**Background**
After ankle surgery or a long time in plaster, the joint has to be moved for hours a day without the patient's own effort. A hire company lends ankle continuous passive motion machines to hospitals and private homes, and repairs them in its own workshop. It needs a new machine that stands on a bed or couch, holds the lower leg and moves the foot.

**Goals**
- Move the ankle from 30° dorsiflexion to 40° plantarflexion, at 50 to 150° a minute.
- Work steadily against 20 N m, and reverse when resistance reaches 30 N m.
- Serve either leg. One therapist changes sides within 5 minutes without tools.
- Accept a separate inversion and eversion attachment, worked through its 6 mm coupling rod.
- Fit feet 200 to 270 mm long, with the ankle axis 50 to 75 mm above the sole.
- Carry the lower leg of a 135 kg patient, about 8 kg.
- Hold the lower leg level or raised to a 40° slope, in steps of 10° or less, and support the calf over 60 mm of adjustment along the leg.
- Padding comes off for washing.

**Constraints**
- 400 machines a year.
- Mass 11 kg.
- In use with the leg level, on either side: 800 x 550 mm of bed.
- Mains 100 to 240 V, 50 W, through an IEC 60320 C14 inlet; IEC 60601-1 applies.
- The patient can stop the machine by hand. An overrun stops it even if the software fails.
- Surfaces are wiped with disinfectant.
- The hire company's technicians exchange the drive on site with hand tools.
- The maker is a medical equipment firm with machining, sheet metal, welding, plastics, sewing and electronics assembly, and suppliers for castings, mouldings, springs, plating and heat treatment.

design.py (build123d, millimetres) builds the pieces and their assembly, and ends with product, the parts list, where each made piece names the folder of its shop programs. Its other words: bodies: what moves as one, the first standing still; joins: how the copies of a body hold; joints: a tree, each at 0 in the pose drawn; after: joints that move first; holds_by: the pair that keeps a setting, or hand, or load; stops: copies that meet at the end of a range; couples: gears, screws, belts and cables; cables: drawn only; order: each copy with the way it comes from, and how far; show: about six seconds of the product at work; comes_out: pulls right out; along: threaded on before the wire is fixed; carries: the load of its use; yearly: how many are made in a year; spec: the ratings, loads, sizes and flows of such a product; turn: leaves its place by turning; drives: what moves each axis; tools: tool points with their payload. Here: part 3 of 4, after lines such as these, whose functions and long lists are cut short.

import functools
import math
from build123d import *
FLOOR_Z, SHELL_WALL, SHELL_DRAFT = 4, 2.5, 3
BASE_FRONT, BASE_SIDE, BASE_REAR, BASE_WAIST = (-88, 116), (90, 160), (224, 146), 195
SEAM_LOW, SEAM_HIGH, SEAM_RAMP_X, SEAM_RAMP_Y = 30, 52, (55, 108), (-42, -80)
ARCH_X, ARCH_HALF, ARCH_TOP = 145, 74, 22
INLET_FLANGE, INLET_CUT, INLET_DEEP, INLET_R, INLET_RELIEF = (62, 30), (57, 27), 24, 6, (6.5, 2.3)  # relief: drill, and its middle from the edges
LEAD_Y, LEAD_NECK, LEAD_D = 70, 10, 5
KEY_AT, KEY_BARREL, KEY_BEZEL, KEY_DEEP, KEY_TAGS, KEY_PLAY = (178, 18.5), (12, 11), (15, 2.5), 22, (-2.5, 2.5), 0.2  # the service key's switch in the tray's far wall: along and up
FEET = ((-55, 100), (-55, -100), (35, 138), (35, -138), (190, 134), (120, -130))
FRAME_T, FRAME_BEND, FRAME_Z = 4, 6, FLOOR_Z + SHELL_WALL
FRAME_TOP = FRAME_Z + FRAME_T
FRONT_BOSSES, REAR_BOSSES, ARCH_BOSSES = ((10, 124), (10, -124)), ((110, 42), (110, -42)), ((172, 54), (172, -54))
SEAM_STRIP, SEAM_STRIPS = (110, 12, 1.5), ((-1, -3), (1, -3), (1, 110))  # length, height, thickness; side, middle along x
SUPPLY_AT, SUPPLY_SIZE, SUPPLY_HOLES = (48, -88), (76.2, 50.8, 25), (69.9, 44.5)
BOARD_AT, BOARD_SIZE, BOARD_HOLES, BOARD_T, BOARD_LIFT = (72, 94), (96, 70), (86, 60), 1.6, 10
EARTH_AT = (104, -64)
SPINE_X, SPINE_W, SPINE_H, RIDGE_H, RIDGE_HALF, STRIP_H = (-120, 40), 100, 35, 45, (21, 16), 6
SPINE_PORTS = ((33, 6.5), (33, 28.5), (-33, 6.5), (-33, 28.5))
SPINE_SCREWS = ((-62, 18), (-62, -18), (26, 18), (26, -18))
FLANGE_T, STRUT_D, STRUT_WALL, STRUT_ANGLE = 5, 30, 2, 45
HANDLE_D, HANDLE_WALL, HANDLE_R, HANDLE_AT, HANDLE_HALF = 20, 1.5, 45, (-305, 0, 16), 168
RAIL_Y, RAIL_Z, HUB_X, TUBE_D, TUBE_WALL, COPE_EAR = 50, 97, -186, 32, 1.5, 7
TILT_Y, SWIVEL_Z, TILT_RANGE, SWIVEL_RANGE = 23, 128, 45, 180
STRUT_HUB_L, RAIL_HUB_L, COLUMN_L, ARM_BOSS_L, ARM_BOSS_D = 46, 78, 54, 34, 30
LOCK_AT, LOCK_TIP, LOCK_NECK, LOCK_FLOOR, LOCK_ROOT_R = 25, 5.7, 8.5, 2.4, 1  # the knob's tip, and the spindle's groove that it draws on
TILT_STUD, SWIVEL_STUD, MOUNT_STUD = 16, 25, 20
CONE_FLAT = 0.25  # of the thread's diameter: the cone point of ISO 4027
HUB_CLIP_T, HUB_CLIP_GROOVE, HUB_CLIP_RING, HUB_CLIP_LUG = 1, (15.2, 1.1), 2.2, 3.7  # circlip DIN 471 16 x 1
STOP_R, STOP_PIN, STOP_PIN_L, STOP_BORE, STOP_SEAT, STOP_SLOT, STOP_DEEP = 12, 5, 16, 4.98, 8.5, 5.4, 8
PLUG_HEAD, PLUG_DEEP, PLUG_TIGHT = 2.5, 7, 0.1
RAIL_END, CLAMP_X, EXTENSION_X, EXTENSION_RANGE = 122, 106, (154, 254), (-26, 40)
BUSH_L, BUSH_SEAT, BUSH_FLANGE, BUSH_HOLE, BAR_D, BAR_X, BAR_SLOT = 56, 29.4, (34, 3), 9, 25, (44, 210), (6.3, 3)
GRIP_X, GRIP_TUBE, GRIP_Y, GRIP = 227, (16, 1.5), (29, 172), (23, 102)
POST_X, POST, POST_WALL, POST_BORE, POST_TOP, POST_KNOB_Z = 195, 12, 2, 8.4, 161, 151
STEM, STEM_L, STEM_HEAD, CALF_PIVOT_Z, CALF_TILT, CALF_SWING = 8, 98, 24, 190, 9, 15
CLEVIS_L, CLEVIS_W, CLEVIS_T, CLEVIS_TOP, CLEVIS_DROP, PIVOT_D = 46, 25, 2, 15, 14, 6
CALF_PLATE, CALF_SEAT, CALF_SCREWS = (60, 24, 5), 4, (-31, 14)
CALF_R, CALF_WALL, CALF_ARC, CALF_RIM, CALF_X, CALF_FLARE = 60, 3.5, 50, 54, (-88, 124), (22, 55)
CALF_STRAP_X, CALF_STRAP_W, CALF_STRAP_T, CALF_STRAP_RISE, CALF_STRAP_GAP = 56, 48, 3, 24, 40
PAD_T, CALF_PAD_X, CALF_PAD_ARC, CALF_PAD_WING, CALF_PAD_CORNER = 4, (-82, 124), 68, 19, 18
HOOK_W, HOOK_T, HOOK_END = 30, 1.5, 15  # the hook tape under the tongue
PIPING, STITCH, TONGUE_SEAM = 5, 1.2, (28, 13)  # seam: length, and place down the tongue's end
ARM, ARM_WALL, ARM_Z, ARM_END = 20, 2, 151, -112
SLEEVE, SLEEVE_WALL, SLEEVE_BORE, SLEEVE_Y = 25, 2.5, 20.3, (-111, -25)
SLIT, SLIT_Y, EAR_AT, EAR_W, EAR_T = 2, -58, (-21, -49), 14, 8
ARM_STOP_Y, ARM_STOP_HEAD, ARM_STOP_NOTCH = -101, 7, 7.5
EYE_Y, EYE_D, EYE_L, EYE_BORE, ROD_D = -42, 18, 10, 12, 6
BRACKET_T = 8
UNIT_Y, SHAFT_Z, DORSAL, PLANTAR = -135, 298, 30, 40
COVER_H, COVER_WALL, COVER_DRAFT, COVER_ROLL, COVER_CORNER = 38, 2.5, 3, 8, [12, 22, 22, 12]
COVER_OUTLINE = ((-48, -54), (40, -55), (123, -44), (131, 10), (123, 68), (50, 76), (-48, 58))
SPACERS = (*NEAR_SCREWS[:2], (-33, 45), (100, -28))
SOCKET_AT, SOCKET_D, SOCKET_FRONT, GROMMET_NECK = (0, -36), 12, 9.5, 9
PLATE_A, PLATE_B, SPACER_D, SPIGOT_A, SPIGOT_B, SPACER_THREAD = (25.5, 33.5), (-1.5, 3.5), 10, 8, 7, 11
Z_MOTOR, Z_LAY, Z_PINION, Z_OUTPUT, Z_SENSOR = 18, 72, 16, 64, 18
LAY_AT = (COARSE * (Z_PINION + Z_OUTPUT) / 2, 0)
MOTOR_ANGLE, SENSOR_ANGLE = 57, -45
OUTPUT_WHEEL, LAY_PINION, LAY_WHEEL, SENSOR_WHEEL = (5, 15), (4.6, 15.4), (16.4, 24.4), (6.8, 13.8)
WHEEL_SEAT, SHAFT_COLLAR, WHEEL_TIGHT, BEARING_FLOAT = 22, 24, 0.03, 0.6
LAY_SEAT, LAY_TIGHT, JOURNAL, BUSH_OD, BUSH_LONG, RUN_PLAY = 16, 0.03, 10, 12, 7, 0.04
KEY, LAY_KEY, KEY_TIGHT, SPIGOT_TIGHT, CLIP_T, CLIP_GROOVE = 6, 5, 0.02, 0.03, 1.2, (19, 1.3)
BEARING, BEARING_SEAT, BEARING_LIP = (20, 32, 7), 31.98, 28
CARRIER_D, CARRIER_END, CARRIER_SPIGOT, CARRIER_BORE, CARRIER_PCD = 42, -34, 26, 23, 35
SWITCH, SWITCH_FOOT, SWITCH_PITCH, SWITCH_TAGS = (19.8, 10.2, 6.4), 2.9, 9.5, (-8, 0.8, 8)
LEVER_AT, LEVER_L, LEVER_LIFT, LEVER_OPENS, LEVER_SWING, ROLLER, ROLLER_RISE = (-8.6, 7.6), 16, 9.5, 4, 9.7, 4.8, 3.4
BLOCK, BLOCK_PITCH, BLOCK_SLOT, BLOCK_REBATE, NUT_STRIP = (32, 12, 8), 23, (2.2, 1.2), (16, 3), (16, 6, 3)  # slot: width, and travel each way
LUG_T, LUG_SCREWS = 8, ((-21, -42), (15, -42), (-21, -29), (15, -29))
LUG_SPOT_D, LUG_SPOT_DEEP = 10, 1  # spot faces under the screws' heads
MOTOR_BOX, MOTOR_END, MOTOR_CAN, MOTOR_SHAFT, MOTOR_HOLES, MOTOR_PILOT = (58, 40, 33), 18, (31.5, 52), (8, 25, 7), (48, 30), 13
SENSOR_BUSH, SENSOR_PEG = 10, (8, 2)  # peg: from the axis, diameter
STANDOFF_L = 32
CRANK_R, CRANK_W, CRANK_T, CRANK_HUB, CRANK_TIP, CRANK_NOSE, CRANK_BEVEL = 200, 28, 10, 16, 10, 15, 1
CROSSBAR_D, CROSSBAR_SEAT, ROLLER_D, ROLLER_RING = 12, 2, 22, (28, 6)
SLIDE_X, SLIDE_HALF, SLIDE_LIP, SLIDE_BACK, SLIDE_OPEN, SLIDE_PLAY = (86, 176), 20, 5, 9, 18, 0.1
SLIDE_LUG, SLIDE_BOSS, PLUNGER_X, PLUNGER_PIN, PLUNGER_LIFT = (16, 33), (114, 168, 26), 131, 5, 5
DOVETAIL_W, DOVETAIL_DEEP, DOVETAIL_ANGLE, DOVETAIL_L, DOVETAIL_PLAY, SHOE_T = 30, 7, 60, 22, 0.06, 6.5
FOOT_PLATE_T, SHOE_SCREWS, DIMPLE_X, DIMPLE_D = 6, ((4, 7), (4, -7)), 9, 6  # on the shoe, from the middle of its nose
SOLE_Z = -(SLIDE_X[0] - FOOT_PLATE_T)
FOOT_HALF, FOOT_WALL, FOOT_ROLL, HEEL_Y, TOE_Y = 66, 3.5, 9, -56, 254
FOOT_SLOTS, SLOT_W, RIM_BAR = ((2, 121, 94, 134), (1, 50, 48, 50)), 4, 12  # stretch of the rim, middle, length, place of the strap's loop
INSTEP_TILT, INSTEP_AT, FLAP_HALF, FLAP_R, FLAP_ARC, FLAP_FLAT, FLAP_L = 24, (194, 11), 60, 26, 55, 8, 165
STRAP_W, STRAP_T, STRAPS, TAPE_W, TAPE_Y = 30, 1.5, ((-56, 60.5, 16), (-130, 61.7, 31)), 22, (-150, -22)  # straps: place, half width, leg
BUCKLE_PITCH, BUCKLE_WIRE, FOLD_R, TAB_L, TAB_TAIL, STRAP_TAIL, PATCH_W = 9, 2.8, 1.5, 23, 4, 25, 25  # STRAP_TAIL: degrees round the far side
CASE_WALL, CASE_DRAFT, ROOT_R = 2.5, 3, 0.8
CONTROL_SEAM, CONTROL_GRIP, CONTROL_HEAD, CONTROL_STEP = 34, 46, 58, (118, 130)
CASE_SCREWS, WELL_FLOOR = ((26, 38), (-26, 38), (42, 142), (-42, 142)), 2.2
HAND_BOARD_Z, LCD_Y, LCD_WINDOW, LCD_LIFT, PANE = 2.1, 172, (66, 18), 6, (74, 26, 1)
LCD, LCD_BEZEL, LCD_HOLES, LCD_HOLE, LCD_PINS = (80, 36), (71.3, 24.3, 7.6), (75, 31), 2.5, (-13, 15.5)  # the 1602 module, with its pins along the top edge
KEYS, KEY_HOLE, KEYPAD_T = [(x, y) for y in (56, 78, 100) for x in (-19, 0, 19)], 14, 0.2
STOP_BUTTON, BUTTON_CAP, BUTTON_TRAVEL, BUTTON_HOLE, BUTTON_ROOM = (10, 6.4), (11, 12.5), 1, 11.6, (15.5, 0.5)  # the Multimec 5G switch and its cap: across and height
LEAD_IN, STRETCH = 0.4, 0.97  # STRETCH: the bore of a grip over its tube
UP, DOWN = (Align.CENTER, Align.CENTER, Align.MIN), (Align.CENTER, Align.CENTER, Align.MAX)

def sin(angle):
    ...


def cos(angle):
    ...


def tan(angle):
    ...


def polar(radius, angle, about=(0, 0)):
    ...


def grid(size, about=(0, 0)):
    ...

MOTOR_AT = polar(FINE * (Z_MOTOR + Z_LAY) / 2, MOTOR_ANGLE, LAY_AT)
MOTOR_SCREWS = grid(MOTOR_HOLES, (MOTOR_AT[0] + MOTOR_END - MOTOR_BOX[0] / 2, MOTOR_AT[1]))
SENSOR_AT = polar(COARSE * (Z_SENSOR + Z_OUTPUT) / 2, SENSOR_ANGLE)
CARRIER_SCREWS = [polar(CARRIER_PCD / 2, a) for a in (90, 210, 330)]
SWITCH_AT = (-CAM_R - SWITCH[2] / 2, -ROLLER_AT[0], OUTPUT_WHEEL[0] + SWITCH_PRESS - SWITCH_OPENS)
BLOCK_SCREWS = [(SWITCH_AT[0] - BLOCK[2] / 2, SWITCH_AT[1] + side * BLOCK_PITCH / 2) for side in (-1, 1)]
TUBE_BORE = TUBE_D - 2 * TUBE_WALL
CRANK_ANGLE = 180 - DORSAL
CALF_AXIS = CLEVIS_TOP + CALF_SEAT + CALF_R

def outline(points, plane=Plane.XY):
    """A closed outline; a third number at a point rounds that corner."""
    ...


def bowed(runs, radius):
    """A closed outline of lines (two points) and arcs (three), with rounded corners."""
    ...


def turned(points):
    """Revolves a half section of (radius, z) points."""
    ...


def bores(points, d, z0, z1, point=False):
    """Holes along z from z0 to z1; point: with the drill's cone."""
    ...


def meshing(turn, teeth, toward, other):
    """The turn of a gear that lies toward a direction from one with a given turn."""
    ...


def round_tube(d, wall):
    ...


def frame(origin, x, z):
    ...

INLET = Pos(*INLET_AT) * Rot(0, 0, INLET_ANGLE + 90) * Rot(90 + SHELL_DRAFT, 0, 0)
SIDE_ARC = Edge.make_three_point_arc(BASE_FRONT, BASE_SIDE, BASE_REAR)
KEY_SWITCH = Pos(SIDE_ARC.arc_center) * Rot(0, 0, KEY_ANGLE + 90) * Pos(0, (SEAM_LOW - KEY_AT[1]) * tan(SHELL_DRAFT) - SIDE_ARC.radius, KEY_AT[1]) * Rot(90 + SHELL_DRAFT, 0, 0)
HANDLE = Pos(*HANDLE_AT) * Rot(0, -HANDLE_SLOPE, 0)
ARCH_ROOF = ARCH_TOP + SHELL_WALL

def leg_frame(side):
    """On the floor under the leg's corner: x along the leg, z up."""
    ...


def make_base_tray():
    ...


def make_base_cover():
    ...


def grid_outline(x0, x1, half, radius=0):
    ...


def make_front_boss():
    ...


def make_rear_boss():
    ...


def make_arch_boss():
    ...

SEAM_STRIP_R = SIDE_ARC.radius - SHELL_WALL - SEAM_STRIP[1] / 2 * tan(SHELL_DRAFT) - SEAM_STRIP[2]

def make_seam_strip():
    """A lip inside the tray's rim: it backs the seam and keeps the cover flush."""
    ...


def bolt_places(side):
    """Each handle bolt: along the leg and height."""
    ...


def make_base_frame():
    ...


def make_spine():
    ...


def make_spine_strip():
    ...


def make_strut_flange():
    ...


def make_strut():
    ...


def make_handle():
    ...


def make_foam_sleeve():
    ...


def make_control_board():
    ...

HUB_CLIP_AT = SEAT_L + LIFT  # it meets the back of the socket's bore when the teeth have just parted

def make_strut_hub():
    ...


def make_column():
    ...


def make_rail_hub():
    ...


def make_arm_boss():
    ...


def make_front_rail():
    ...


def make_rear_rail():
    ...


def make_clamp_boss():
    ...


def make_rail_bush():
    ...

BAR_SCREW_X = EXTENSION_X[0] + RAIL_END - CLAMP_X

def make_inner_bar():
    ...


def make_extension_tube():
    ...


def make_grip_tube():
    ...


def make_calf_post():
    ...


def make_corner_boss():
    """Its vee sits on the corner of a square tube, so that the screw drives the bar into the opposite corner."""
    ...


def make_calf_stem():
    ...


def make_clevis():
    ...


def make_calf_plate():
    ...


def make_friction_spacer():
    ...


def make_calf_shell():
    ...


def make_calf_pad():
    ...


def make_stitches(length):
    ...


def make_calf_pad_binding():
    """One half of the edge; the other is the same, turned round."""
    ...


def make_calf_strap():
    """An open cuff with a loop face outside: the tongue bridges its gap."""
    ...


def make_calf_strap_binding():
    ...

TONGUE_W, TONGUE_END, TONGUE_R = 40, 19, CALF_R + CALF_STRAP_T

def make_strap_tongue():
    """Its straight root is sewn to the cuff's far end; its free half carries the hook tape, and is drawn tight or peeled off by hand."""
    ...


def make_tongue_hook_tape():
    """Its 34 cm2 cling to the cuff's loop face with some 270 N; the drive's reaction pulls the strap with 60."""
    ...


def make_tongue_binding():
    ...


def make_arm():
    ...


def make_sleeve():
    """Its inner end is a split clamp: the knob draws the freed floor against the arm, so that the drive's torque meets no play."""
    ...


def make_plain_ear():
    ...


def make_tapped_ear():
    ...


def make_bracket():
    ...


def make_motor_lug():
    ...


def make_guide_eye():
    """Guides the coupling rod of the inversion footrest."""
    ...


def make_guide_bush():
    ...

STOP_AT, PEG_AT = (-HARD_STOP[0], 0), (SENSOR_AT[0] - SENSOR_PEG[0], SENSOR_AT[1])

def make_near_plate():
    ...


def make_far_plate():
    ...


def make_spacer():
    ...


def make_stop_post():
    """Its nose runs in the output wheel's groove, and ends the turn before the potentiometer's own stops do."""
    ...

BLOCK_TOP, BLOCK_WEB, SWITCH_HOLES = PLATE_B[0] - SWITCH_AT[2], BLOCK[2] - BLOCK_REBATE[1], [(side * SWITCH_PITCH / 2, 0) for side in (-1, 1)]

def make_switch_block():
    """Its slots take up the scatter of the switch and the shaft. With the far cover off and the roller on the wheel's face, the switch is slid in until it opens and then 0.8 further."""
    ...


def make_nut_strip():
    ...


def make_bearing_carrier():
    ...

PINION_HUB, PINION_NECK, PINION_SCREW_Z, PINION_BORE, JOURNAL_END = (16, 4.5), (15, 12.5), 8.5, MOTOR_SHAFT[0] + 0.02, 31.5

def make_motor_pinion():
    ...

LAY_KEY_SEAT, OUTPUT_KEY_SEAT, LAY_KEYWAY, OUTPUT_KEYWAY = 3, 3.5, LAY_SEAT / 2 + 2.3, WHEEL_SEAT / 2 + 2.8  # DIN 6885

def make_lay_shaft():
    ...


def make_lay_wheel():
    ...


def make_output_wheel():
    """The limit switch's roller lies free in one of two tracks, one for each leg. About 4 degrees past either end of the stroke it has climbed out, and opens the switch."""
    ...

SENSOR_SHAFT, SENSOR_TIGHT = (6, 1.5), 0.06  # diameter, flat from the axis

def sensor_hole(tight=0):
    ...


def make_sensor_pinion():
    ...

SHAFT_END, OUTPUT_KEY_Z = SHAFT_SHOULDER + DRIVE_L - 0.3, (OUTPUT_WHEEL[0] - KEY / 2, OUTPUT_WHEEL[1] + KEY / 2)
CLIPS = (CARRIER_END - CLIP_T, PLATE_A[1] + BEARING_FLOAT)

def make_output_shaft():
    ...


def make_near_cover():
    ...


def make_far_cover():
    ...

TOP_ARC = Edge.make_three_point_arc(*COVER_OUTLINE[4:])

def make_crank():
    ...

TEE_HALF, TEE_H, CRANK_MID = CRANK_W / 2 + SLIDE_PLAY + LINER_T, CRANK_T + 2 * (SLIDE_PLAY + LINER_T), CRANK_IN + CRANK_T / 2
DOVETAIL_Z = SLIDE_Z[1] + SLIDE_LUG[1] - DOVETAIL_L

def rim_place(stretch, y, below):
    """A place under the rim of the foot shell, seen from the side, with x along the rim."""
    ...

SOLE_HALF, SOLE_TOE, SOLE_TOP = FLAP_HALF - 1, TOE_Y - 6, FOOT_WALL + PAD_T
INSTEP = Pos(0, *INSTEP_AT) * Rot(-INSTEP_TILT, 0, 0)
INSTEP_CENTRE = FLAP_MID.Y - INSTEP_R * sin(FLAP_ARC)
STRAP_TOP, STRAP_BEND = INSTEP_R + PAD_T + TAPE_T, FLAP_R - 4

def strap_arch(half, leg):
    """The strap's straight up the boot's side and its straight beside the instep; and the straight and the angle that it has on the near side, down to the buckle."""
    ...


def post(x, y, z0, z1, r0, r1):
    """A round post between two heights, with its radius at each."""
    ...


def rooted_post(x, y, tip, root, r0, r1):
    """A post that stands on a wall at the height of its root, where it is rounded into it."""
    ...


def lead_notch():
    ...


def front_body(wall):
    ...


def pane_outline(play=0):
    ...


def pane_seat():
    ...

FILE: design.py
def make_display_pane():
    with BuildPart() as pane:
        extrude(pane_outline(), PANE[2])
    return pane.part


def make_control_front():
    top = HAND_BOARD_Z + BOARD_T
    with BuildPart() as front:
        add(front_body(0))
        add(front_body(CASE_WALL), mode=Mode.SUBTRACT)
        for x, y in CASE_SCREWS:
            face = (CONTROL_HEAD if y > CONTROL_STEP[1] else CONTROL_GRIP) - CONTROL_SEAM - CASE_WALL
            add(rooted_post(x, y, top, face, 2.8, 2.8 + (face - top) * tan(0.7)))
            add(post(x, y, top, top + 6.5, 1.2, 1.14), mode=Mode.SUBTRACT)
        bores(KEYS[1:], KEY_HOLE, top, CONTROL_GRIP)
        bores(KEYS[:1], BUTTON_HOLE, top, CONTROL_GRIP)
        bores(KEYS[:1], BUTTON_ROOM[0], top, top + STOP_BUTTON[1] + BUTTON_ROOM[1])
        extrude(Pos(0, LCD_Y, top) * outline(grid_outline(-LCD_WINDOW[0] / 2, LCD_WINDOW[0] / 2, LCD_WINDOW[1] / 2, 2)), 40, mode=Mode.SUBTRACT)
        add([lead_notch(), pane_seat()], mode=Mode.SUBTRACT)
    return front.part


def make_keypad_film():
    with BuildPart() as film:
        extrude(outline([(-30, 44, 6), (30, 44, 6), (30, 112, 6), (-30, 112, 6)]), KEYPAD_T)
        bores(KEYS[:1], BUTTON_HOLE + 1, 0, KEYPAD_T)
    return film.part


def hand_board_outline():
    return outline([(-31, 33, 3), (31, 33, 3), (31, 118, 3), (47, 134, 3), (47, 194, 5), (-47, 194, 5), (-47, 134, 3), (-31, 118, 3)])


def make_hand_board():
    with BuildPart() as board:
        extrude(hand_board_outline(), BOARD_T)
        bores(CASE_SCREWS, 3.2, 0, BOARD_T)
        bores(grid(LCD_HOLES, (0, LCD_Y)), LCD_HOLE, 0, BOARD_T)
    return board.part


# ---------------------------------------------------------------- bought parts

def hex_socket(size, z, depth):
    with BuildSketch(Plane.XY.offset(z)) as socket:
        RegularPolygon(size / 2, 6, major_radius=False)
    extrude(socket.sketch, -depth, mode=Mode.SUBTRACT)


def shank(d, length):
    return [(0, -length), (0.39 * d, -length), (d / 2, 0.12 * d - length)]


def make_button_screw(d, length):
    with BuildPart() as screw:
        turned([*shank(d, length), (d / 2, 0), (0.95 * d, 0), (0.95 * d, 0.1 * d), (0.72 * d, 0.55 * d, 0.5 * d), (0, 0.55 * d)])
        hex_socket(0.62 * d, 0.55 * d, 0.35 * d)
    return screw.part


def make_sunk_screw(d, length):
    with BuildPart() as screw:
        turned([*shank(d, length), (d / 2, -0.62 * d), (1.12 * d, 0), (0, 0)])
        hex_socket(0.64 * d, 0, 0.4 * d)
    return screw.part


def make_cap_screw(d, length, head):
    with BuildPart() as screw:
        turned([*shank(d, length), (d / 2, 0), (head / 2, 0), (head / 2, 0.9 * d), (head / 2 - 0.1 * d, d), (0, d)])
        hex_socket(0.75 * d, d, 0.55 * d)
    return screw.part


def make_tapping_screw(d, length):
    with BuildPart() as screw:
        turned([(0, -length), (0.1 * d, -length), (d / 2, 0.8 * d - length), (d / 2, 0), (0.95 * d, 0), (0.95 * d, 0.8 * d, 0.35 * d), (0, 0.8 * d)])
        with Locations((0, 0, 0.8 * d)):
            Box(d, 0.2 * d, 0.8 * d, mode=Mode.SUBTRACT)
            Box(0.2 * d, d, 0.8 * d, mode=Mode.SUBTRACT)
    return screw.part


def make_set_screw(d, length):
    with BuildPart() as screw:
        turned([*shank(d, length), (d / 2, 0), (0, 0)])
        hex_socket(d / 2, 0, 0.4 * d)
    return screw.part


def make_pivot_screw():
    with BuildPart() as screw:
        turned([*shank(PIVOT_D, 35), (PIVOT_D / 2, 0), (9, 0), (9, 1), (6, 4, 7), (0, 4)])
        with Locations((0, 0, 4)):
            Box(1.6, 20, 4, mode=Mode.SUBTRACT)
    return screw.part


def make_nut(d, flats, height):
    with BuildPart() as nut:
        with BuildSketch():
            RegularPolygon(flats / 2, 6, major_radius=False)
            Circle(d / 2, mode=Mode.SUBTRACT)
        extrude(amount=height)
    return nut.part


def make_ring(inner, outer, length):
    with BuildPart() as ring:
        extrude(round_tube(outer, (outer - inner) / 2), length)
    return ring.part


def make_pin(d, length):
    with BuildPart() as pin:
        Cylinder(d / 2, length, align=UP)
        chamfer(pin.edges().filter_by(GeomType.CIRCLE), min(0.08 * d, 0.4))
    return pin.part


def make_square_key(width, length):
    with BuildPart() as key:
        Box(width, width, length, align=(Align.MIN, Align.CENTER, Align.CENTER))
    return key.part


def make_circlip():
    with BuildPart() as clip:
        with BuildSketch():
            with Locations((0, 0.5)):
                Circle(11.6)
            with Locations((2.4, -11.2), (-2.4, -11.2)):
                Circle(2)
                Circle(1, mode=Mode.SUBTRACT)
            Circle(CLIP_GROOVE[0] / 2, mode=Mode.SUBTRACT)
            with Locations((0, -11)):
                Rectangle(1, 6, mode=Mode.SUBTRACT)
        extrude(amount=CLIP_T)
    return clip.part


def make_hub_clip():
    r, gap, lug = HUB_CLIP_GROOVE[0] / 2, 3.3, 3.4
    with BuildPart() as clip:
        with BuildSketch():
            with Locations((0, 0.2 * HUB_CLIP_RING)):
                Circle(r + 0.8 * HUB_CLIP_RING)
            Rectangle(gap + 2 * lug, 2 * r, align=(Align.CENTER, Align.MAX))
            Circle(r + HUB_CLIP_LUG, mode=Mode.INTERSECT)
            Circle(r, mode=Mode.SUBTRACT)
            Rectangle(gap, 2 * r, align=(Align.CENTER, Align.MAX), mode=Mode.SUBTRACT)
            with Locations(*[(side * (gap + lug) / 2, -9) for side in (-1, 1)]):
                Circle(0.85, mode=Mode.SUBTRACT)
        extrude(amount=HUB_CLIP_T)
    return clip.part


def make_flanged_bush():
    with BuildPart() as bush:
        turned([(JOURNAL / 2, 1 - BUSH_LONG), (BUSH_OD / 2, 1 - BUSH_LONG), (BUSH_OD / 2, 0), (9, 0), (9, 1), (JOURNAL / 2, 1)])
    return bush.part


def make_standoff():
    with BuildPart() as standoff:
        with BuildSketch():
            RegularPolygon(4, 6, major_radius=False)
        extrude(amount=STANDOFF_L)
        Cylinder(2, 10, align=DOWN)
        bores([(0, 0)], 4, STANDOFF_L, STANDOFF_L - 10)
    return standoff.part


def make_foot():
    with BuildPart() as foot:
        Cone(8.4, 10, FLOOR_Z, align=DOWN)
    return foot.part


def make_round_plug(d, bore_d):
    inside = bore_d + PLUG_TIGHT
    with BuildPart() as plug:
        turned([(inside / 2 - 1.5, -PLUG_DEEP), (inside / 2 - 0.5, -PLUG_DEEP), (inside / 2, 1 - PLUG_DEEP), (inside / 2, 0), (d / 2, 0), (d / 2, PLUG_HEAD, 1.5), (0, PLUG_HEAD), (0, 0), (inside / 2 - 1.5, 0)])
    return plug.part


def make_square_plug():
    with BuildPart() as plug:
        with BuildSketch():
            RectangleRounded(ARM, ARM, ARM_WALL)
        extrude(amount=PLUG_HEAD)
        fillet(plug.faces().sort_by(Axis.Z)[-1].edges(), 1)
        Box(ARM - 2 * ARM_WALL + PLUG_TIGHT, ARM - 2 * ARM_WALL + PLUG_TIGHT, PLUG_DEEP, align=DOWN)
        Box(ARM - 7, ARM - 7, PLUG_DEEP, align=DOWN, mode=Mode.SUBTRACT)
    return plug.part


def make_side_grip():
    (d, length), r = GRIP, STRETCH * GRIP_TUBE[0] / 2
    with BuildPart() as grip:
        turned([(r, 6 - length), (d / 2, 6 - length, 1.5), (d / 2, 6, 6), (0, 6), (0, 0), (r, 0)])
    return grip.part


def cone_length(d):
    return (1 - CONE_FLAT) * d / 2


def stud(d, length, point):
    """A knob's stud from its tip at z = 0: with a cone, dog or flat point."""
    tip = {"cone": [(CONE_FLAT * d / 2, 0), (d / 2, cone_length(d))], "dog": [(3, 0), (3, 4.5), (d / 2, 5.5)], "flat": [(d / 2 - 0.5, 0), (d / 2, 0.5)]}[point]
    turned([(0, 0), *tip, (d / 2, length), (0, length)])


def make_lobed_knob(size, d, length, point, neck=0):
    hub, grip = 0.15 * size + neck, 0.33 * size
    with BuildPart() as knob:
        turned([(0, length), (0.22 * size, length), (0.26 * size, length + hub), (size / 2, length + hub, 1.5), (size / 2, length + hub + grip, 0.09 * size), (0, length + hub + grip + 0.5)])
        bores([polar(0.72 * size, 60 * k) for k in range(6)], 0.56 * size, length, length + size)
        stud(d, length, point)
    return knob.part


def make_wing_knob():
    """The collar of its stud stands out of the hub."""
    length, reach = TILT_STUD, 36
    tip = lambda k, side: polar(5.5, 120 * k + side * 90, polar(reach - 5.5, 120 * k))
    with BuildPart() as knob:
        wings = [run for k in range(3) for run in ((tip(k, -1), polar(reach, 120 * k), tip(k, 1)), (tip(k, 1), polar(13, 120 * k + 60), tip(k + 1, -1)))]
        extrude(Pos(0, 0, length) * bowed(wings, 0), 40)
        revolve(outline([(0, length), (6, length), (6, length + 2.5), (9.4, length + 2.5), (11, length + 13, 6), (reach + 1, length + 25, 2), (reach + 1, length + 35, 3), (0, length + 31)], Plane.XZ), Axis.Z, mode=Mode.INTERSECT)
        stud(8, length, "cone")
    return knob.part


PLUNGER_THREAD = SLIDE_BOSS[2] - CRANK_W / 2 - 0.5


def make_plunger_body():
    with BuildPart() as body:
        with BuildSketch():
            RegularPolygon(8, 6, major_radius=False)
        extrude(amount=6)
        Cylinder(5, PLUNGER_THREAD, align=DOWN)
        Cylinder(PLUNGER_PIN / 2 + 0.03, 60, mode=Mode.SUBTRACT)
    return body.part


def make_plunger_knob():
    r, tip = PLUNGER_PIN / 2, -PLUNGER_THREAD - PLUNGER_LIFT + 0.2
    with BuildPart() as knob:
        turned([(0, tip), (r - 0.4, tip), (r, tip + 0.4), (r, 6), (6.5, 6), (6, 28, 2), (11.5, 28, 1.5), (11.5, 36, 3), (0, 37)])
    return knob.part


def make_buckle():
    with BuildPart() as buckle:
        path = outline(grid_outline(-STRAP_W / 2 - 2, STRAP_W / 2 + 2, BUCKLE_PITCH / 2, 2)).outer_wire()
        sweep(Face(Wire.make_circle(BUCKLE_WIRE / 2, Plane(path @ 0, z_dir=path % 0))), path)
    return buckle.part


def make_gearbox():
    length, width, height = MOTOR_BOX
    with BuildPart() as box:
        extrude(outline(grid_outline(MOTOR_END - length, MOTOR_END, width / 2, 3)), -height)
        with BuildSketch(Plane.XY.offset(-2)):
            with Locations((MOTOR_END - length / 2, 0)):
                RectangleRounded(length, width, 3)
                RectangleRounded(length - 0.8, width - 0.8, 2.6, mode=Mode.SUBTRACT)
        extrude(amount=-0.4, mode=Mode.SUBTRACT)
        Cylinder(MOTOR_PILOT / 2 - 0.015, 2, align=UP)
        bores([(0, 0)], MOTOR_SHAFT[0] + 0.1, 2, -height)
        bores(grid(MOTOR_HOLES, (MOTOR_END - length / 2, 0)), 4, 0, -6)
    return box.part

CAN_END, TAG_Y = MOTOR_END - MOTOR_BOX[0] - MOTOR_CAN[1], 0.33 * MOTOR_CAN[0]


def make_motor_can():
    with BuildPart() as can:
        with BuildSketch(Plane.YZ.offset(CAN_END)):
            with Locations((0, -MOTOR_BOX[2] / 2)):
                Circle(MOTOR_CAN[0] / 2)
        extrude(amount=MOTOR_CAN[1])
        fillet(can.faces().sort_by(Axis.X)[0].edges(), 1.5)
        with Locations((CAN_END - 1.2, 0, -MOTOR_BOX[2] / 2)):
            Cylinder(0.2 * MOTOR_CAN[0], 2.4, rotation=(0, 90, 0))
    return can.part


def make_motor_tags():
    with BuildPart() as tags:
        with Locations(*[(CAN_END - 4, side * TAG_Y, -MOTOR_BOX[2] / 2) for side in (-1, 1)]):
            Box(8, 0.5, 2.8)
            Cylinder(0.6, 3, rotation=(90, 0, 0), mode=Mode.SUBTRACT)
    return tags.part


def make_motor_shaft():
    d, out, flat = MOTOR_SHAFT
    with BuildPart() as shaft:
        turned([(0, -MOTOR_BOX[2]), (d / 2 - 0.4, -MOTOR_BOX[2]), (d / 2, 0.4 - MOTOR_BOX[2]), (d / 2, out - 0.4), (d / 2 - 0.4, out), (0, out)])
        with Locations((flat, 0, 5)):
            Box(d, d, out, align=UP, mode=Mode.SUBTRACT)
    return shaft.part


def make_sensor_body():
    with BuildPart() as body:
        turned([(0, -18), (11, -18, 1), (11, 0), (SENSOR_BUSH / 2, 0), (SENSOR_BUSH / 2, 7.8), (3.05, 7.8), (3.05, -4), (0, -4)])
        with Locations(*[(12, 0, z) for z in (-5, -10, -15)]):
            Box(5, 2.2, 0.5)
        with Locations((-SENSOR_PEG[0], 0)):  # keeps the body from turning
            Cylinder(SENSOR_PEG[1] / 2, 2, align=UP)
    return body.part


def make_sensor_shaft():
    with BuildPart() as shaft:
        Cylinder(SENSOR_SHAFT[0] / 2, 11.8, align=UP)
        extrude(Pos(0, 0, 11.8) * sensor_hole(), 8)
    return shaft.part


def make_limit_switch():
    length, height, thick = SWITCH
    with BuildPart() as case:
        extrude(Pos(0, height / 2 - SWITCH_FOOT) * outline(grid_outline(-length / 2, length / 2, height / 2, 0.4)), thick)
        bores(SWITCH_HOLES, 2.35, 0, thick)
        with Locations((*LEVER_AT, thick / 2)):  # the cheeks that hold the lever's hinge
            Box(2.4, 2.4, thick)
            Box(3, 3, 3.8, mode=Mode.SUBTRACT)
            Cylinder(0.65, thick, mode=Mode.SUBTRACT)
        with Locations(*[(x, -SWITCH_FOOT - 3.2, thick / 2) for x in SWITCH_TAGS]):
            Box(0.5, 6.4, 3.2)
    return case.part


def make_switch_lever():
    with BuildPart() as lever:
        Cylinder(0.6, SWITCH[2])
        Box(LEVER_L, 0.3, 3.6, align=(Align.MIN, Align.MIN, Align.CENTER))
        with Locations(*[(LEVER_L, ROLLER_RISE / 2 + 0.4, side * 1.65) for side in (-1, 1)]):
            Box(2, ROLLER_RISE + 0.8, 0.3)
        with Locations((LEVER_L, ROLLER_RISE)):
            Cylinder(ROLLER / 2, 3)
    return lever.part


SOCKET_CUPS, PLUG_START, PLUG_END = -10, 5, 37  # from the back of the cover's wall


def make_motor_socket():
    r = SOCKET_D / 2
    with BuildPart() as socket:
        turned([(0, SOCKET_CUPS), (3.1, SOCKET_CUPS), (3.1, -6.5), (r, -6.5), (r, -2), (7.5, -2), (7.5, 0), (r, 0), (r, SOCKET_FRONT - 0.4), (r - 0.4, SOCKET_FRONT), (4.8, SOCKET_FRONT), (4.8, 1), (0, 1)])
    return socket.part


def make_motor_plug():
    """Its ring screws on the socket, and a saddle at its tail clamps the lead's sheath."""
    r, lead = SOCKET_D / 2, LEAD_D / 2
    with BuildPart() as plug:
        turned([(0, 1), (4.7, 1), (4.7, SOCKET_FRONT), (r, SOCKET_FRONT), (r, PLUG_START), (7.5, PLUG_START), (7.5, 14), (6.2, 14), (6.2, 26), (4.5, 30), (4.5, PLUG_END), (lead, PLUG_END), (lead, 28), (0, 28)])
        with Locations((0, 0, PLUG_END - 3)):
            Box(13, 4, 5)
        bores([(0, 0)], LEAD_D, PLUG_END, 28)
    return plug.part


def make_inlet():
    """IEC 60320 C14 inlet with a two-pole switch and a fuse drawer."""
    with BuildPart() as inlet:
        with BuildSketch():
            RectangleRounded(*INLET_FLANGE, 2)
        extrude(amount=2)
        with BuildSketch():
            RectangleRounded(INLET_CUT[0] - 0.4, INLET_CUT[1] - 0.4, 1)
        extrude(amount=-INLET_DEEP)
        extrude(Pos(-17, 0, 2) * outline([(8.3, -12.3), (8.3, 12.3), (-3.3, 12.3), (-8.3, 7.3), (-8.3, -7.3), (-3.3, -12.3)]), -16.5, mode=Mode.SUBTRACT)
        with Locations((-15, 7, -15), (-15, -7, -15), (-19, 0, -15)):
            Box(4, 2, 15.5, align=UP)
        with Locations(*[(x, 0, -INLET_DEEP) for x in (-18, 0, 10)]):
            Box(4.8, 0.8, 8, align=DOWN)
        with Locations((2, 0, 2)):
            Box(13, 19.2, 12, mode=Mode.SUBTRACT)
        with BuildSketch(Plane.XY.offset(2)):
            with Locations((19.5, 0)):
                Rectangle(17, 24)
                Rectangle(16, 23, mode=Mode.SUBTRACT)
        extrude(amount=-1.5, mode=Mode.SUBTRACT)
        with Locations((19.5, 5.5, 2)):  # the window in the fuse drawer
            Box(4, 9, 1, align=DOWN, mode=Mode.SUBTRACT)
        for side in (-1, 1):
            x = side * INLET_CUT[0] / 2
            extrude(outline([(x - side * 0.5, -SHELL_WALL - 0.3), (x + side * 0.6, -SHELL_WALL - 0.3), (x - side * 0.5, -SHELL_WALL - 7)], Plane.XZ), 4, both=True)
    return inlet.part


def make_rocker():
    with BuildPart() as rocker:
        extrude(outline([(-9.2, -4), (9.2, -4), (9.2, 2), (0, 2), (-9.2, 4.5)], Plane.YZ), 6.3, both=True)
    return rocker.part


def make_supply():
    length, width, height = SUPPLY_SIZE
    with BuildPart() as supply:
        Box(length, width, BOARD_T, align=UP)
        bores(grid(SUPPLY_HOLES), 3.2, 0, BOARD_T)
        with Locations((-7, 0, 0)):
            Box(21, 28, height, align=UP)
        with Locations((12, 10, 0)):
            Cylinder(6.5, height - 2, align=UP)
        with Locations((20, -10, 0)):
            Box(10, 12, 18, align=UP)
        with Locations((-24, 9, 0), (-24, -9, 0)):
            Cylinder(4.2, 19, align=UP)
        with Locations((length / 2 - 4, 0, 0), (4 - length / 2, 0, 0)):
            Box(6, 12, 12, align=UP)
    return supply.part


HEADER_PITCH, HEADER_H = 2.5, 7


def make_header(poles):
    """A keyed board header; the first pin is at the origin."""
    length = (poles - 1) * HEADER_PITCH
    with BuildPart() as header:
        with Locations((length / 2, -0.5, 0)):
            Box(length + 4.9, 5.75, HEADER_H - 1, align=UP)
            Box(length + 2.5, 4, HEADER_H, align=UP)
    return header.part


def make_display():
    with BuildPart() as display:
        with Locations((0, 0, LCD_LIFT)):
            Box(*LCD, BOARD_T, align=UP)
        with Locations((0, 0, LCD_LIFT + BOARD_T)):
            Box(*LCD_BEZEL, align=UP)
        with Locations(LCD_PINS):
            Box(40.6, 2.5, LCD_LIFT, align=UP)
        bores(grid(LCD_HOLES), LCD_HOLE, 0, LCD_LIFT + BOARD_T)
    return display.part


def make_display_spacer():
    r, half = LCD_HOLE / 2 - 0.05, LCD_LIFT / 2
    end = [(2, half), (r, half), (r, half + BOARD_T), (r + 0.4, half + BOARD_T), (r - 0.3, half + BOARD_T + 2), (0, half + BOARD_T + 2)]
    with BuildPart() as spacer:
        turned([*end, *[(x, -z) for x, z in end[::-1]]])
        with Locations((0, 0, half + 2), (0, 0, -half - 2)):
            Box(0.8, 4, 4, mode=Mode.SUBTRACT)
    return spacer.part


BUTTON_STEM = 6.5


def make_stop_switch():
    size, height = STOP_BUTTON
    with BuildPart() as switch:
        extrude(outline(grid_outline(-size / 2, size / 2, size / 2, 0.5)), height)
        bores([(0, 0)], BUTTON_STEM + 0.1, height, height - 2 - BUTTON_TRAVEL)
    return switch.part


def make_stop_button():
    """It stands through the case and the film, so that the finger meets nothing but the switch's own 3.5 N."""
    (d, top), height = BUTTON_CAP, STOP_BUTTON[1]
    with BuildPart() as button:
        turned([(0, height - 2), (BUTTON_STEM / 2, height - 2), (BUTTON_STEM / 2, height + BUTTON_TRAVEL), (d / 2, height + BUTTON_TRAVEL), (d / 2, top, 1.5), (0, top)])
    return button.part


def key_flats(play=0):
    """The barrel of the key switch, and with play its hole."""
    d, flats = KEY_BARREL
    with BuildSketch() as barrel:
        Circle((d + play) / 2)
        Rectangle(2 * d, flats + play, mode=Mode.INTERSECT)
    return barrel.face()


def make_key_switch():  # its key is kept by the therapist
    bezel, proud = KEY_BEZEL
    with BuildPart() as switch:
        turned([(0, 0), (bezel / 2, 0), (bezel / 2, proud - 1), (bezel / 2 - 1, proud), (0, proud)])
        extrude(key_flats(), KEY_DEEP, dir=(0, 0, -1))
        with Locations((0, 0, proud)):
            Box(1.2, 5, 14, align=DOWN, mode=Mode.SUBTRACT)
        with Locations(*[(x, 0, -KEY_DEEP) for x in KEY_TAGS]):
            Box(0.5, 2.5, 4, align=DOWN)
    return switch.part


LEAD_GRIP = LEAD_D - 0.2  # boots and grommet are moulded onto the sheath, and their collars are caught between two shells


def grommet_section(outer):
    r, neck = LEAD_GRIP / 2, GROMMET_NECK / 2
    return [(r, -CASE_WALL - 2.3), (neck + 1.2, -CASE_WALL - 2.3), (neck + 1.2, -CASE_WALL - 0.3), (neck, -CASE_WALL - 0.3), (neck, 0.1), (neck + 1.2, 0.1), (neck - 0.5, outer), (r, outer)]


def make_grommet():
    with BuildPart() as grommet:
        turned(grommet_section(8))
    return grommet.part


BOOT_L = 42


def make_lead_boot():
    r, neck = LEAD_GRIP / 2, LEAD_NECK / 2
    with BuildPart() as boot:
        turned([(r, -6), (neck + 2.5, -6), (neck + 2.5, -3.2), (neck, -3.2), (neck, 0.5), (neck + 2.5, 0.5), (neck + 2, 12), (neck, 14), (r + 1.5, BOOT_L), (r, BOOT_L)])
    return boot.part


def make_ring_terminal():
    with BuildPart() as terminal:
        extrude(round_tube(8, 1.9), 0.8)
        with Locations((-9, 0, 0)):
            Box(11, 4, 0.8, align=UP)
        with Locations((-12, 0, 0)):
            Box(7, 4, 4, align=UP)
    return terminal.part


def make_cable_tie():
    """Its clip is open: the lead snaps out by hand, and the coil then stretches to the patient."""
    r = ROLLER_D / 2
    with BuildPart() as tie:
        extrude(round_tube(ROLLER_D + 2, 1), 3)
        with Locations((0, -r - 0.5 - 4, 0)):
            Cylinder(4, 3, align=UP)
            Cylinder(LEAD_D / 2 + 0.2, 3, align=UP, mode=Mode.SUBTRACT)
        extrude(Pos(0, -r - 4.5) * outline([(0, 2), (2.5, 2), (5, 3), (5, -3), (2.5, -2), (0, -2)]), 3, mode=Mode.SUBTRACT)
    return tie.part


# ---------------------------------------------------------------- where the groups stand

X, Y, Z = Vector(1, 0, 0), Vector(0, 1, 0), Vector(0, 0, 1)
RAIL = Pos(0, RAIL_Y, RAIL_Z)
TILT_AT, SWIVEL_AT = Vector(HUB_X, TILT_Y, RAIL_Z), Vector(0, RAIL_Y, SWIVEL_Z)
STRUT_HUB, RAIL_HUB = frame(TILT_AT, -X, Y), frame(TILT_AT, -X, -Y)
COLUMN, ARM_BOSS = frame(SWIVEL_AT, Y, Z), frame(SWIVEL_AT, Y, -Z)
TILT_LOCK, SWIVEL_LOCK = [hub * frame((LOCK_TIP, 0, -LOCK_AT), Y, X) for hub in (STRUT_HUB, COLUMN)]
FLANGE = frame((SPINE_X[0] - FLANGE_T, 0, FRAME_TOP), Y, X)
ARM_LINE, SLEEVE_LINE = frame((0, RAIL_Y, ARM_Z), -Y, Z), frame((0, 0, ARM_Z), -Y, Z)
POST_LINE = frame((POST_X, RAIL_Y, RAIL_Z), Z, X)
CALF = Pos(POST_X, RAIL_Y, CALF_PIVOT_Z) * Rot(0, CALF_TILT, 0)
SHIN = CALF * Pos(0, 0, CALF_AXIS)
UNIT = frame((0, UNIT_Y, SHAFT_Z), X, -Y)
FAR = UNIT * Rot(180, 0, 0)
SHAFT = UNIT * Rot(0, 0, CRANK_ANGLE)
INNER = SHAFT * Rot(180, 0, 0)
LAY_TURN = meshing(CRANK_ANGLE, Z_OUTPUT, 0, Z_PINION)
LAY = UNIT * Pos(*LAY_AT) * Rot(0, 0, LAY_TURN)
MOTOR = UNIT * Pos(*MOTOR_AT, PLATE_B[0])
PINION = UNIT * Pos(*MOTOR_AT) * Rot(0, 0, meshing(LAY_TURN, Z_LAY, MOTOR_ANGLE, Z_MOTOR))
SENSOR = UNIT * Pos(*SENSOR_AT) * Rot(0, 0, meshing(CRANK_ANGLE, Z_OUTPUT, SENSOR_ANGLE, Z_SENSOR))
SWITCH_FRAME = UNIT * frame(SWITCH_AT, Y, X)
LEVER = SWITCH_FRAME * Pos(*LEVER_AT, SWITCH[2] / 2) * Rot(0, 0, LEVER_LIFT)
SOCKET = FAR * Pos(SOCKET_AT[0], -SOCKET_AT[1], COVER_H - COVER_WALL)
PLUNGER = INNER * frame((PLUNGER_X, SLIDE_BOSS[2], CRANK_MID), X, Y)
MOUNT_LOCK = INNER * frame((SLIDE_X[0] + SHOE_T - DIMPLE_D / 2 + CONE_FLAT * 6 / 2, 0, DOVETAIL_Z + DIMPLE_X), Y, X)
SOLE = frame((0, RAIL_Y, SHAFT_Z), Y, (cos(DORSAL), 0, -sin(DORSAL))) * Pos(0, 0, SOLE_Z)
HOLDER = SOLE * Pos(0, 0, -FOOT_PLATE_T) * Rot(0, 180, 0)
CONTROL = HOLDER * Pos(0, 0, CONTROL_SEAM)
STOP_KEY = CONTROL * Pos(*KEYS[0], HAND_BOARD_Z + BOARD_T)
TOE_WING = SOLE * frame((SOLE_HALF - PAD_T - 3.2, 0, SOLE_TOP), Y, X)
CROWN_OF_FOOT = SOLE * INSTEP * Pos(0, 0, INSTEP_CENTRE)
BOARD_Z = FRAME_Z + BOARD_LIFT
BOARD = Pos(*BOARD_AT, BOARD_Z)
SOCKETS = {"Supply plug": (2, (22, -29)), "Drive plug": (7, (-41, 18)), "Hand control plug": (6, (-36, -29)), "Service plug": (2, (-10, 8))}  # poles, first pin on the control board
HAND_SOCKET = (6.25, 42)  # first pin, on the underside of the hand control's board
TIE_Z = -8


def way(place, direction=Z):
    return (place * Pos(direction)).position - place.position


def spot(place, *point):
    return (place * Pos(*point)).position


def corner(place, along, size, bar):
    """On the corner of a square tube: where its boss sits, and where the screw's tip meets the bar inside."""
    axis = place * frame((along, 0, 0), X, (0, -1, -1)) * Rot(0, 0, 90)
    return axis * Pos(0, 0, size / math.sqrt(2)), axis * Pos(0, 0, bar / math.sqrt(2))


POST_BOSS, POST_KNOB = corner(POST_LINE, POST_KNOB_Z - RAIL_Z, POST, STEM)
SLEEVE_STUD, EAR_Z = 20, ARM_Z - SLIT / 2 - EAR_T
SLEEVE_KNOB = frame((*EAR_AT, EAR_Z + SLEEVE_STUD), X, -Z)
RAIL_KNOB = RAIL * frame((CLAMP_X, BAR_SLOT[1] - BAR_D / 2, 0), X, -Y)
EYE = frame((0, EYE_Y + EYE_L / 2, ARM_Z + (SLEEVE + EYE_D) / 2), X, -Y)


def bolt_frame(side, s, z, out):
    return leg_frame(side) * frame((s, side * out, z), X, Y * (side if out > 0 else -side))


def top_overlay_place(side):
    centre, r = TOP_ARC.arc_center, TOP_ARC.radius
    middle = math.degrees(math.atan2(COVER_OUTLINE[5][1] - centre.Y, COVER_OUTLINE[5][0] - 6 - centre.X))
    return UNIT * Pos(centre) * Rot(0, 0, middle) * frame((r, 0, 0.3 * side), Z * side, X) * Rot(0, COVER_DRAFT, 0)


def strap_loop_place(slot, side):
    stretch, _, _, y = slot
    wall = SOLE * Pos(side * (FOOT_HALF - FOOT_WALL / 2), 0, 0) * Rot(0, side * SHELL_DRAFT, 0)
    return wall * Plane.YZ.location * rim_place(stretch, y, RIM_BAR / 2) * Rot(-90, 0, 0)


def buckle_place(strap):
    """Between the folds of the tab and of the strap."""
    y, half, leg = strap
    side, _, near, angle = strap_arch(half, leg)
    low = Vector(-half - STRAP_T - FOLD_R, TAB_L - leg)
    high = Vector(polar(STRAP_BEND + STRAP_T + FOLD_R, 180 - FLAP_ARC + angle, (STRAP_BEND - half, side - leg - near)))
    middle, up = (low + high) / 2, high - low
    return SOLE * INSTEP * frame((middle.X, y, middle.Y), Y, (up.Y, 0, -up.X))


def seam_strip_place(side, x):
    centre = SIDE_ARC.arc_center
    angle = math.degrees(math.acos((x - centre.X) / SEAM_STRIP_R))
    at = polar(SEAM_STRIP_R, angle, (centre.X, centre.Y))
    return Pos(at[0], side * at[1], SEAM_LOW) * Rot(0, 0, side * angle)


if __name__ == "__main__":
    rail_bush, crank, plug = make_rail_bush(), make_crank(), make_round_plug(TUBE_D, TUBE_BORE)
    flanged_bush, foam, binding, header = make_flanged_bush(), make_foam_sleeve(), make_calf_pad_binding(), make_header(6)
    inner_ring, outer_ring = make_ring(BEARING[0], 23.8, BEARING[2]), make_ring(24.3, BEARING[1], BEARING[2])
    bearings = [UNIT * Pos(0, 0, z) for z in (PLATE_A[1] - BEARING[2], CARRIER_END)]
    board_holes = grid(SUPPLY_HOLES, SUPPLY_AT) + grid(BOARD_HOLES, BOARD_AT)
    handle_bolts = [(side, s, z) for side in (-1, 1) for s, z in bolt_places(side)]
    under = Rot(180, 0, 0)
    assembly = Compound(children=[
        Pos() * make_base_tray(),  # Base tray-1
        Pos() * make_base_cover(),  # Base cover-1
        *[Pos(x, y, FLOOR_Z) * make_foot() for x, y in FEET],  # Foot
        Pos(0, 0, FRAME_Z) * make_base_frame(),  # Base frame-1
        *[Pos(x, y, FRAME_TOP) * make_front_boss() for x, y in FRONT_BOSSES],  # Front boss
        *[Pos(x, y, FRAME_TOP) * make_rear_boss() for x, y in REAR_BOSSES],  # Rear boss
        *[Pos(x, y, ARCH_ROOF) * make_arch_boss() for x, y in ARCH_BOSSES],  # Arch boss
        *[Pos(x, y, z) * under * make_tapping_screw(4.2, 19) for places, z in ((FRONT_BOSSES + REAR_BOSSES, FLOOR_Z), (ARCH_BOSSES, ARCH_TOP)) for x, y in places],  # Base screw
        *[seam_strip_place(*at) * make_seam_strip() for at in SEAM_STRIPS],  # Seam strip
        Pos(0, 0, FRAME_TOP) * make_spine(),  # Spine-1
        Pos(0, 0, FRAME_TOP + RIDGE_H) * make_spine_strip(),  # Spine strip-1
        *[Pos(x, y, FRAME_Z) * under * make_button_screw(5, 12) for x, y in SPINE_SCREWS],  # Spine screw
        HANDLE * make_handle(),  # Handle-1
        *[HANDLE * Rot(a, 0, 0) * foam for a in (0, 180)],  # Foam sleeve
        *[bolt_frame(*bolt, HANDLE_D / 2 + FRAME_T) * make_button_screw(5, 35) for bolt in handle_bolts],  # Handle bolt
        *[bolt_frame(*bolt, -HANDLE_D / 2) * make_nut(5, 8, 6) for bolt in handle_bolts],  # Handle nut
        INLET * make_inlet(),  # Mains inlet-1
        INLET * Pos(2, 0, 0) * make_rocker(),  # Mains switch-1
        *[Pos(x, y, FRAME_Z) * make_ring(3, 4.2, BOARD_LIFT) for x, y in board_holes],  # Board standoff
        Pos(*SUPPLY_AT, BOARD_Z) * make_supply(),  # Power supply-1
        BOARD * make_control_board(),  # Control board-1
        *[Pos(x, y, BOARD_Z + BOARD_T) * make_button_screw(3, 6) for x, y in board_holes],  # Board screw
        BOARD * Pos(*SOCKETS["Supply plug"][1], BOARD_T) * make_header(2),  # Supply plug-1
        BOARD * Pos(*SOCKETS["Drive plug"][1], BOARD_T) * make_header(7),  # Drive plug-1
        BOARD * Pos(*SOCKETS["Hand control plug"][1], BOARD_T) * header,  # Hand control plug-1
        BOARD * Pos(*SOCKETS["Service plug"][1], BOARD_T) * make_header(2),  # Service plug-1
        KEY_SWITCH * make_key_switch(),  # Key switch-1
        KEY_SWITCH * Pos(0, 0, -SHELL_WALL - 0.05) * under * make_nut(KEY_BARREL[0], 14, 2),  # Key switch nut-1
        Pos(*EARTH_AT, FRAME_Z) * make_pin(4, 12),  # Earth stud-1
        Pos(*EARTH_AT, FRAME_TOP) * Rot(0, 0, 180) * make_ring_terminal(),  # Earth terminal-1
        Pos(*EARTH_AT, FRAME_TOP + 0.8) * make_nut(4, 7, 5),  # Earth nut-1
        *[frame((BASE_FRONT[0], side * LEAD_Y, SEAM_LOW), Y, -X) * make_lead_boot() for side in (-1, 1)],  # Lead boot
        FLANGE * make_strut_flange(),  # Strut flange-1
        *[FLANGE * Pos(x, y) * under * make_button_screw(5, 16) for x, y in SPINE_PORTS],  # Flange screw
        frame((HUB_X, 0, RAIL_Z), (cos(STRUT_ANGLE), 0, -sin(STRUT_ANGLE)), -Y) * make_strut(),  # Strut-1
        STRUT_HUB * make_strut_hub(),  # Strut hub-1
        TILT_LOCK * Rot(0, 0, -15) * make_wing_knob(),  # Tilt knob-1
        RAIL_HUB * make_rail_hub(),  # Rail hub-1
        RAIL * make_front_rail(),  # Front rail-1
        COLUMN * make_column(),  # Column-1
        RAIL * make_rear_rail(),  # Rear rail-1
        *[hub * Pos(-STOP_R, 0, -STOP_SEAT) * make_pin(STOP_PIN, STOP_PIN_L) for hub in (RAIL_HUB, ARM_BOSS)],  # Stop pin
        *[hub * Pos(0, 0, HUB_CLIP_AT) * make_hub_clip() for hub in (RAIL_HUB, ARM_BOSS)],  # Hub circlip
        *[hub * Pos(0, 0, -length) * under * plug for hub, length in ((STRUT_HUB, STRUT_HUB_L), (RAIL_HUB, RAIL_HUB_L), (COLUMN, COLUMN_L))],  # Tube plug
        RAIL * frame((EXTENSION_X[1], 0, 0), Y, X) * plug,  # Tube plug-4
        SWIVEL_LOCK * make_lobed_knob(40, 8, SWIVEL_STUD, "cone", neck=16),  # Swivel knob-1
        RAIL * frame((CLAMP_X, -TUBE_D / 2, 0), X, -Y) * make_clamp_boss(),  # Clamp boss-1
        RAIL_KNOB * make_lobed_knob(38, 8, 24, "dog"),  # Rail knob-1
        RAIL * frame((RAIL_END, 0, 0), -Y, X) * rail_bush,  # Rail bush-1
        RAIL * frame((EXTENSION_X[0], 0, 0), -Z, -X) * rail_bush,  # Rail bush-2
        RAIL * make_inner_bar(),  # Inner bar-1
        RAIL * make_extension_tube(),  # Extension tube-1
        RAIL * Pos(BAR_SCREW_X, 0, -TUBE_D / 2) * under * make_button_screw(5, 12),  # Bar screw-1
        frame((GRIP_X, 0, RAIL_Z), Y, Z) * make_grip_tube(),  # Grip tube-1
        frame((GRIP_X, GRIP_Y[1], RAIL_Z), X, Y) * make_side_grip(),  # Side grip-1
        frame((GRIP_X, GRIP_Y[0], RAIL_Z), X, -Y) * make_round_plug(GRIP_TUBE[0], GRIP_TUBE[0] - 2 * GRIP_TUBE[1]),  # Grip plug-1
        POST_LINE * make_calf_post(),  # Calf post-1
        POST_BOSS * make_corner_boss(),  # Corner boss-1
        POST_KNOB * make_lobed_knob(32, 5, 12, "flat"),  # Calf knob-1
        frame((POST_X, RAIL_Y + STEM / 2, CALF_PIVOT_Z), X, -Y) * make_calf_stem(),  # Calf stem-1
        CALF * make_clevis(),  # Clevis-1
        CALF * Pos(0, 0, CLEVIS_TOP) * make_calf_plate(),  # Calf plate-1
        *[CALF * frame((0, side * STEM / 2, 0), X, Y * side) * make_friction_spacer() for side in (-1, 1)],  # Friction spacer
        CALF * frame((0, -CLEVIS_W / 2, 0), X, -Y) * make_pivot_screw(),  # Pivot screw-1
        CALF * frame((0, CLEVIS_W / 2, 0), X, Y) * make_nut(6, 10, 6.6),  # Pivot nut-1
        SHIN * make_calf_shell(),  # Calf shell-1
        *[SHIN * Pos(x, 0, CALF_WALL - CALF_R + 0.1) * make_sunk_screw(4, 8) for x in CALF_SCREWS],  # Calf screw
        SHIN * make_calf_pad(),  # Calf pad-1
        *[SHIN * Pos(sum(CALF_PAD_X) / 2, 0, 0) * Rot(0, 0, a) * binding for a in (0, 180)],  # Calf pad binding
        SHIN * Pos(CALF_STRAP_X, 0, 0) * make_calf_strap(),  # Calf strap-1
        *[SHIN * Pos(CALF_STRAP_X + side * (CALF_STRAP_W / 2 + 2), 0, 0) * make_calf_strap_binding() for side in (-1, 1)],  # Calf strap binding
        SHIN * Pos(CALF_STRAP_X, 0, CALF_STRAP_RISE) * make_strap_tongue(),  # Strap tongue-1
        SHIN * Pos(CALF_STRAP_X, 0, CALF_STRAP_RISE) * make_tongue_binding(),  # Tongue binding-1
        SHIN * Pos(CALF_STRAP_X, 0, CALF_STRAP_RISE) * make_tongue_hook_tape(),  # Tongue hook tape-1
        SHIN * frame((CALF_STRAP_X - TONGUE_SEAM[0] / 2, -TONGUE_R - HOOK_T - CALF_STRAP_T, CALF_STRAP_RISE - TONGUE_SEAM[1]), Y, X) * make_stitches(TONGUE_SEAM[0]),  # Tongue seam-1
        ARM_BOSS * make_arm_boss(),  # Arm boss-1
        ARM_LINE * make_arm(),  # Arm-1
        frame((0, ARM_END, ARM_Z), X, -Y) * make_square_plug(),  # Arm plug-1
        SLEEVE_LINE * make_sleeve(),  # Sleeve-1
        Pos(*EAR_AT, EAR_Z) * make_plain_ear(),  # Plain ear-1
        Pos(*EAR_AT, ARM_Z + SLIT / 2) * make_tapped_ear(),  # Tapped ear-1
        Pos(0, ARM_STOP_Y, ARM_Z - ARM / 2) * under * make_cap_screw(4, 6, ARM_STOP_HEAD),  # Arm stop screw, thread lock-1
        SLEEVE_KNOB * make_lobed_knob(36, 6, SLEEVE_STUD, "flat"),  # Slide knob-1
        EYE * make_guide_eye(),  # Guide eye-1
        EYE * make_guide_bush(),  # Guide bush-1
        EYE * frame((0, EYE_BORE / 2 + 5, EYE_L / 2), X, Y) * make_set_screw(3, 5),  # Guide screw-1
        frame((-SLEEVE / 2 - BRACKET_T, 0, 0), Y, X) * make_bracket(),  # Motor bracket-1
        UNIT * Pos(0, 0, PLATE_B[0] - LUG_T) * make_motor_lug(),  # Motor lug-1
        *[UNIT * Pos(x, y, PLATE_B[0] - LUG_T + LUG_SPOT_DEEP) * under * make_button_screw(5, 12) for x, y in LUG_SCREWS],  # Lug screw, thread lock

        UNIT * Pos(0, 0, PLATE_B[0]) * make_far_plate(),  # Far gear plate-1
        UNIT * Pos(0, 0, PLATE_A[0]) * make_near_plate(),  # Near gear plate-1
        *[UNIT * Pos(x, y) * make_spacer() for x, y in SPACERS],  # Spacer
        *[UNIT * Pos(x, y, PLATE_B[0]) * under * make_standoff() for x, y in SPACERS],  # Cover standoff
        FAR * Pos(0, 0, -PLATE_B[0]) * make_bearing_carrier(),  # Bearing carrier-1
        *[UNIT * Pos(x, y, PLATE_B[1]) * make_sunk_screw(4, 12) for x, y in CARRIER_SCREWS],  # Carrier screw, thread lock
        *[place * outer_ring for place in bearings],  # Bearing outer ring
        *[place * inner_ring for place in bearings],  # Bearing inner ring
        UNIT * Pos(*LAY_AT, PLATE_B[1]) * flanged_bush,  # Flanged bush-1
        UNIT * Pos(*LAY_AT, PLATE_A[0]) * under * flanged_bush,  # Flanged bush-2
        UNIT * Pos(*STOP_AT) * make_stop_post(),  # Hard stop post-1
        SWITCH_FRAME * make_switch_block(),  # Switch block-1
        *[UNIT * Pos(x, y, PLATE_B[0] - BLOCK[1]) * under * make_button_screw(3, 16) for x, y in BLOCK_SCREWS],  # Block screw, thread lock
        SWITCH_FRAME * make_limit_switch(),  # Limit switch-1
        LEVER * make_switch_lever(),  # Limit switch lever-1
        SWITCH_FRAME * Pos(0, 0, SWITCH[2]) * make_nut_strip(),  # Nut strip-1
        *[SWITCH_FRAME * Pos(x, y, -BLOCK_WEB) * under * make_ring(2.2, 5, 0.3) for x, y in SWITCH_HOLES],  # Switch washer
        *[SWITCH_FRAME * Pos(x, y, -BLOCK_WEB - 0.3) * under * make_cap_screw(2, 16, 3.8) for x, y in SWITCH_HOLES],  # Switch screw, thread lock
        MOTOR * make_gearbox(),  # Worm gearbox-1
        MOTOR * make_motor_can(),  # Motor-1
        MOTOR * make_motor_tags(),  # Motor tags-1
        PINION * Pos(0, 0, PLATE_B[0]) * make_motor_shaft(),  # Gear motor shaft-1
        *[UNIT * Pos(x, y, PLATE_B[1]) * make_button_screw(4, 10) for x, y in MOTOR_SCREWS],  # Motor screw, thread lock
        PINION * make_motor_pinion(),  # Motor pinion-1
        PINION * frame((MOTOR_SHAFT[2] - MOTOR_SHAFT[0] / 2 + 5, 0, PINION_SCREW_Z), Y, X) * make_set_screw(4, 5),  # Pinion screw, thread lock-1
        LAY * make_lay_shaft(),  # Lay shaft-1
        LAY * Pos(LAY_SEAT / 2 - LAY_KEY_SEAT, 0, sum(LAY_WHEEL) / 2) * make_square_key(LAY_KEY, LAY_WHEEL[1] - LAY_WHEEL[0]),  # Lay key-1
        LAY * make_lay_wheel(),  # Lay wheel-1
        SHAFT * make_output_shaft(),  # Output shaft-1
        SHAFT * Pos(WHEEL_SEAT / 2 - OUTPUT_KEY_SEAT, 0, sum(OUTPUT_KEY_Z) / 2) * make_square_key(KEY, OUTPUT_WHEEL[1] - OUTPUT_WHEEL[0]),  # Output key-1
        SHAFT * make_output_wheel(),  # Output wheel-1
        *[SHAFT * Pos(0, 0, z) * make_circlip() for z in CLIPS],  # Circlip
        UNIT * Pos(*SENSOR_AT, PLATE_B[0]) * make_sensor_body(),  # Potentiometer-1
        UNIT * Pos(*SENSOR_AT, PLATE_B[1]) * make_nut(SENSOR_BUSH, 13, 2),  # Potentiometer nut-1
        SENSOR * Pos(0, 0, SENSOR_WHEEL[0] - 11.8) * make_sensor_shaft(),  # Potentiometer shaft-1
        SENSOR * make_sensor_pinion(),  # Sensor pinion-1
        UNIT * make_near_cover(),  # Near motor cover-1
        FAR * make_far_cover(),  # Far motor cover-1
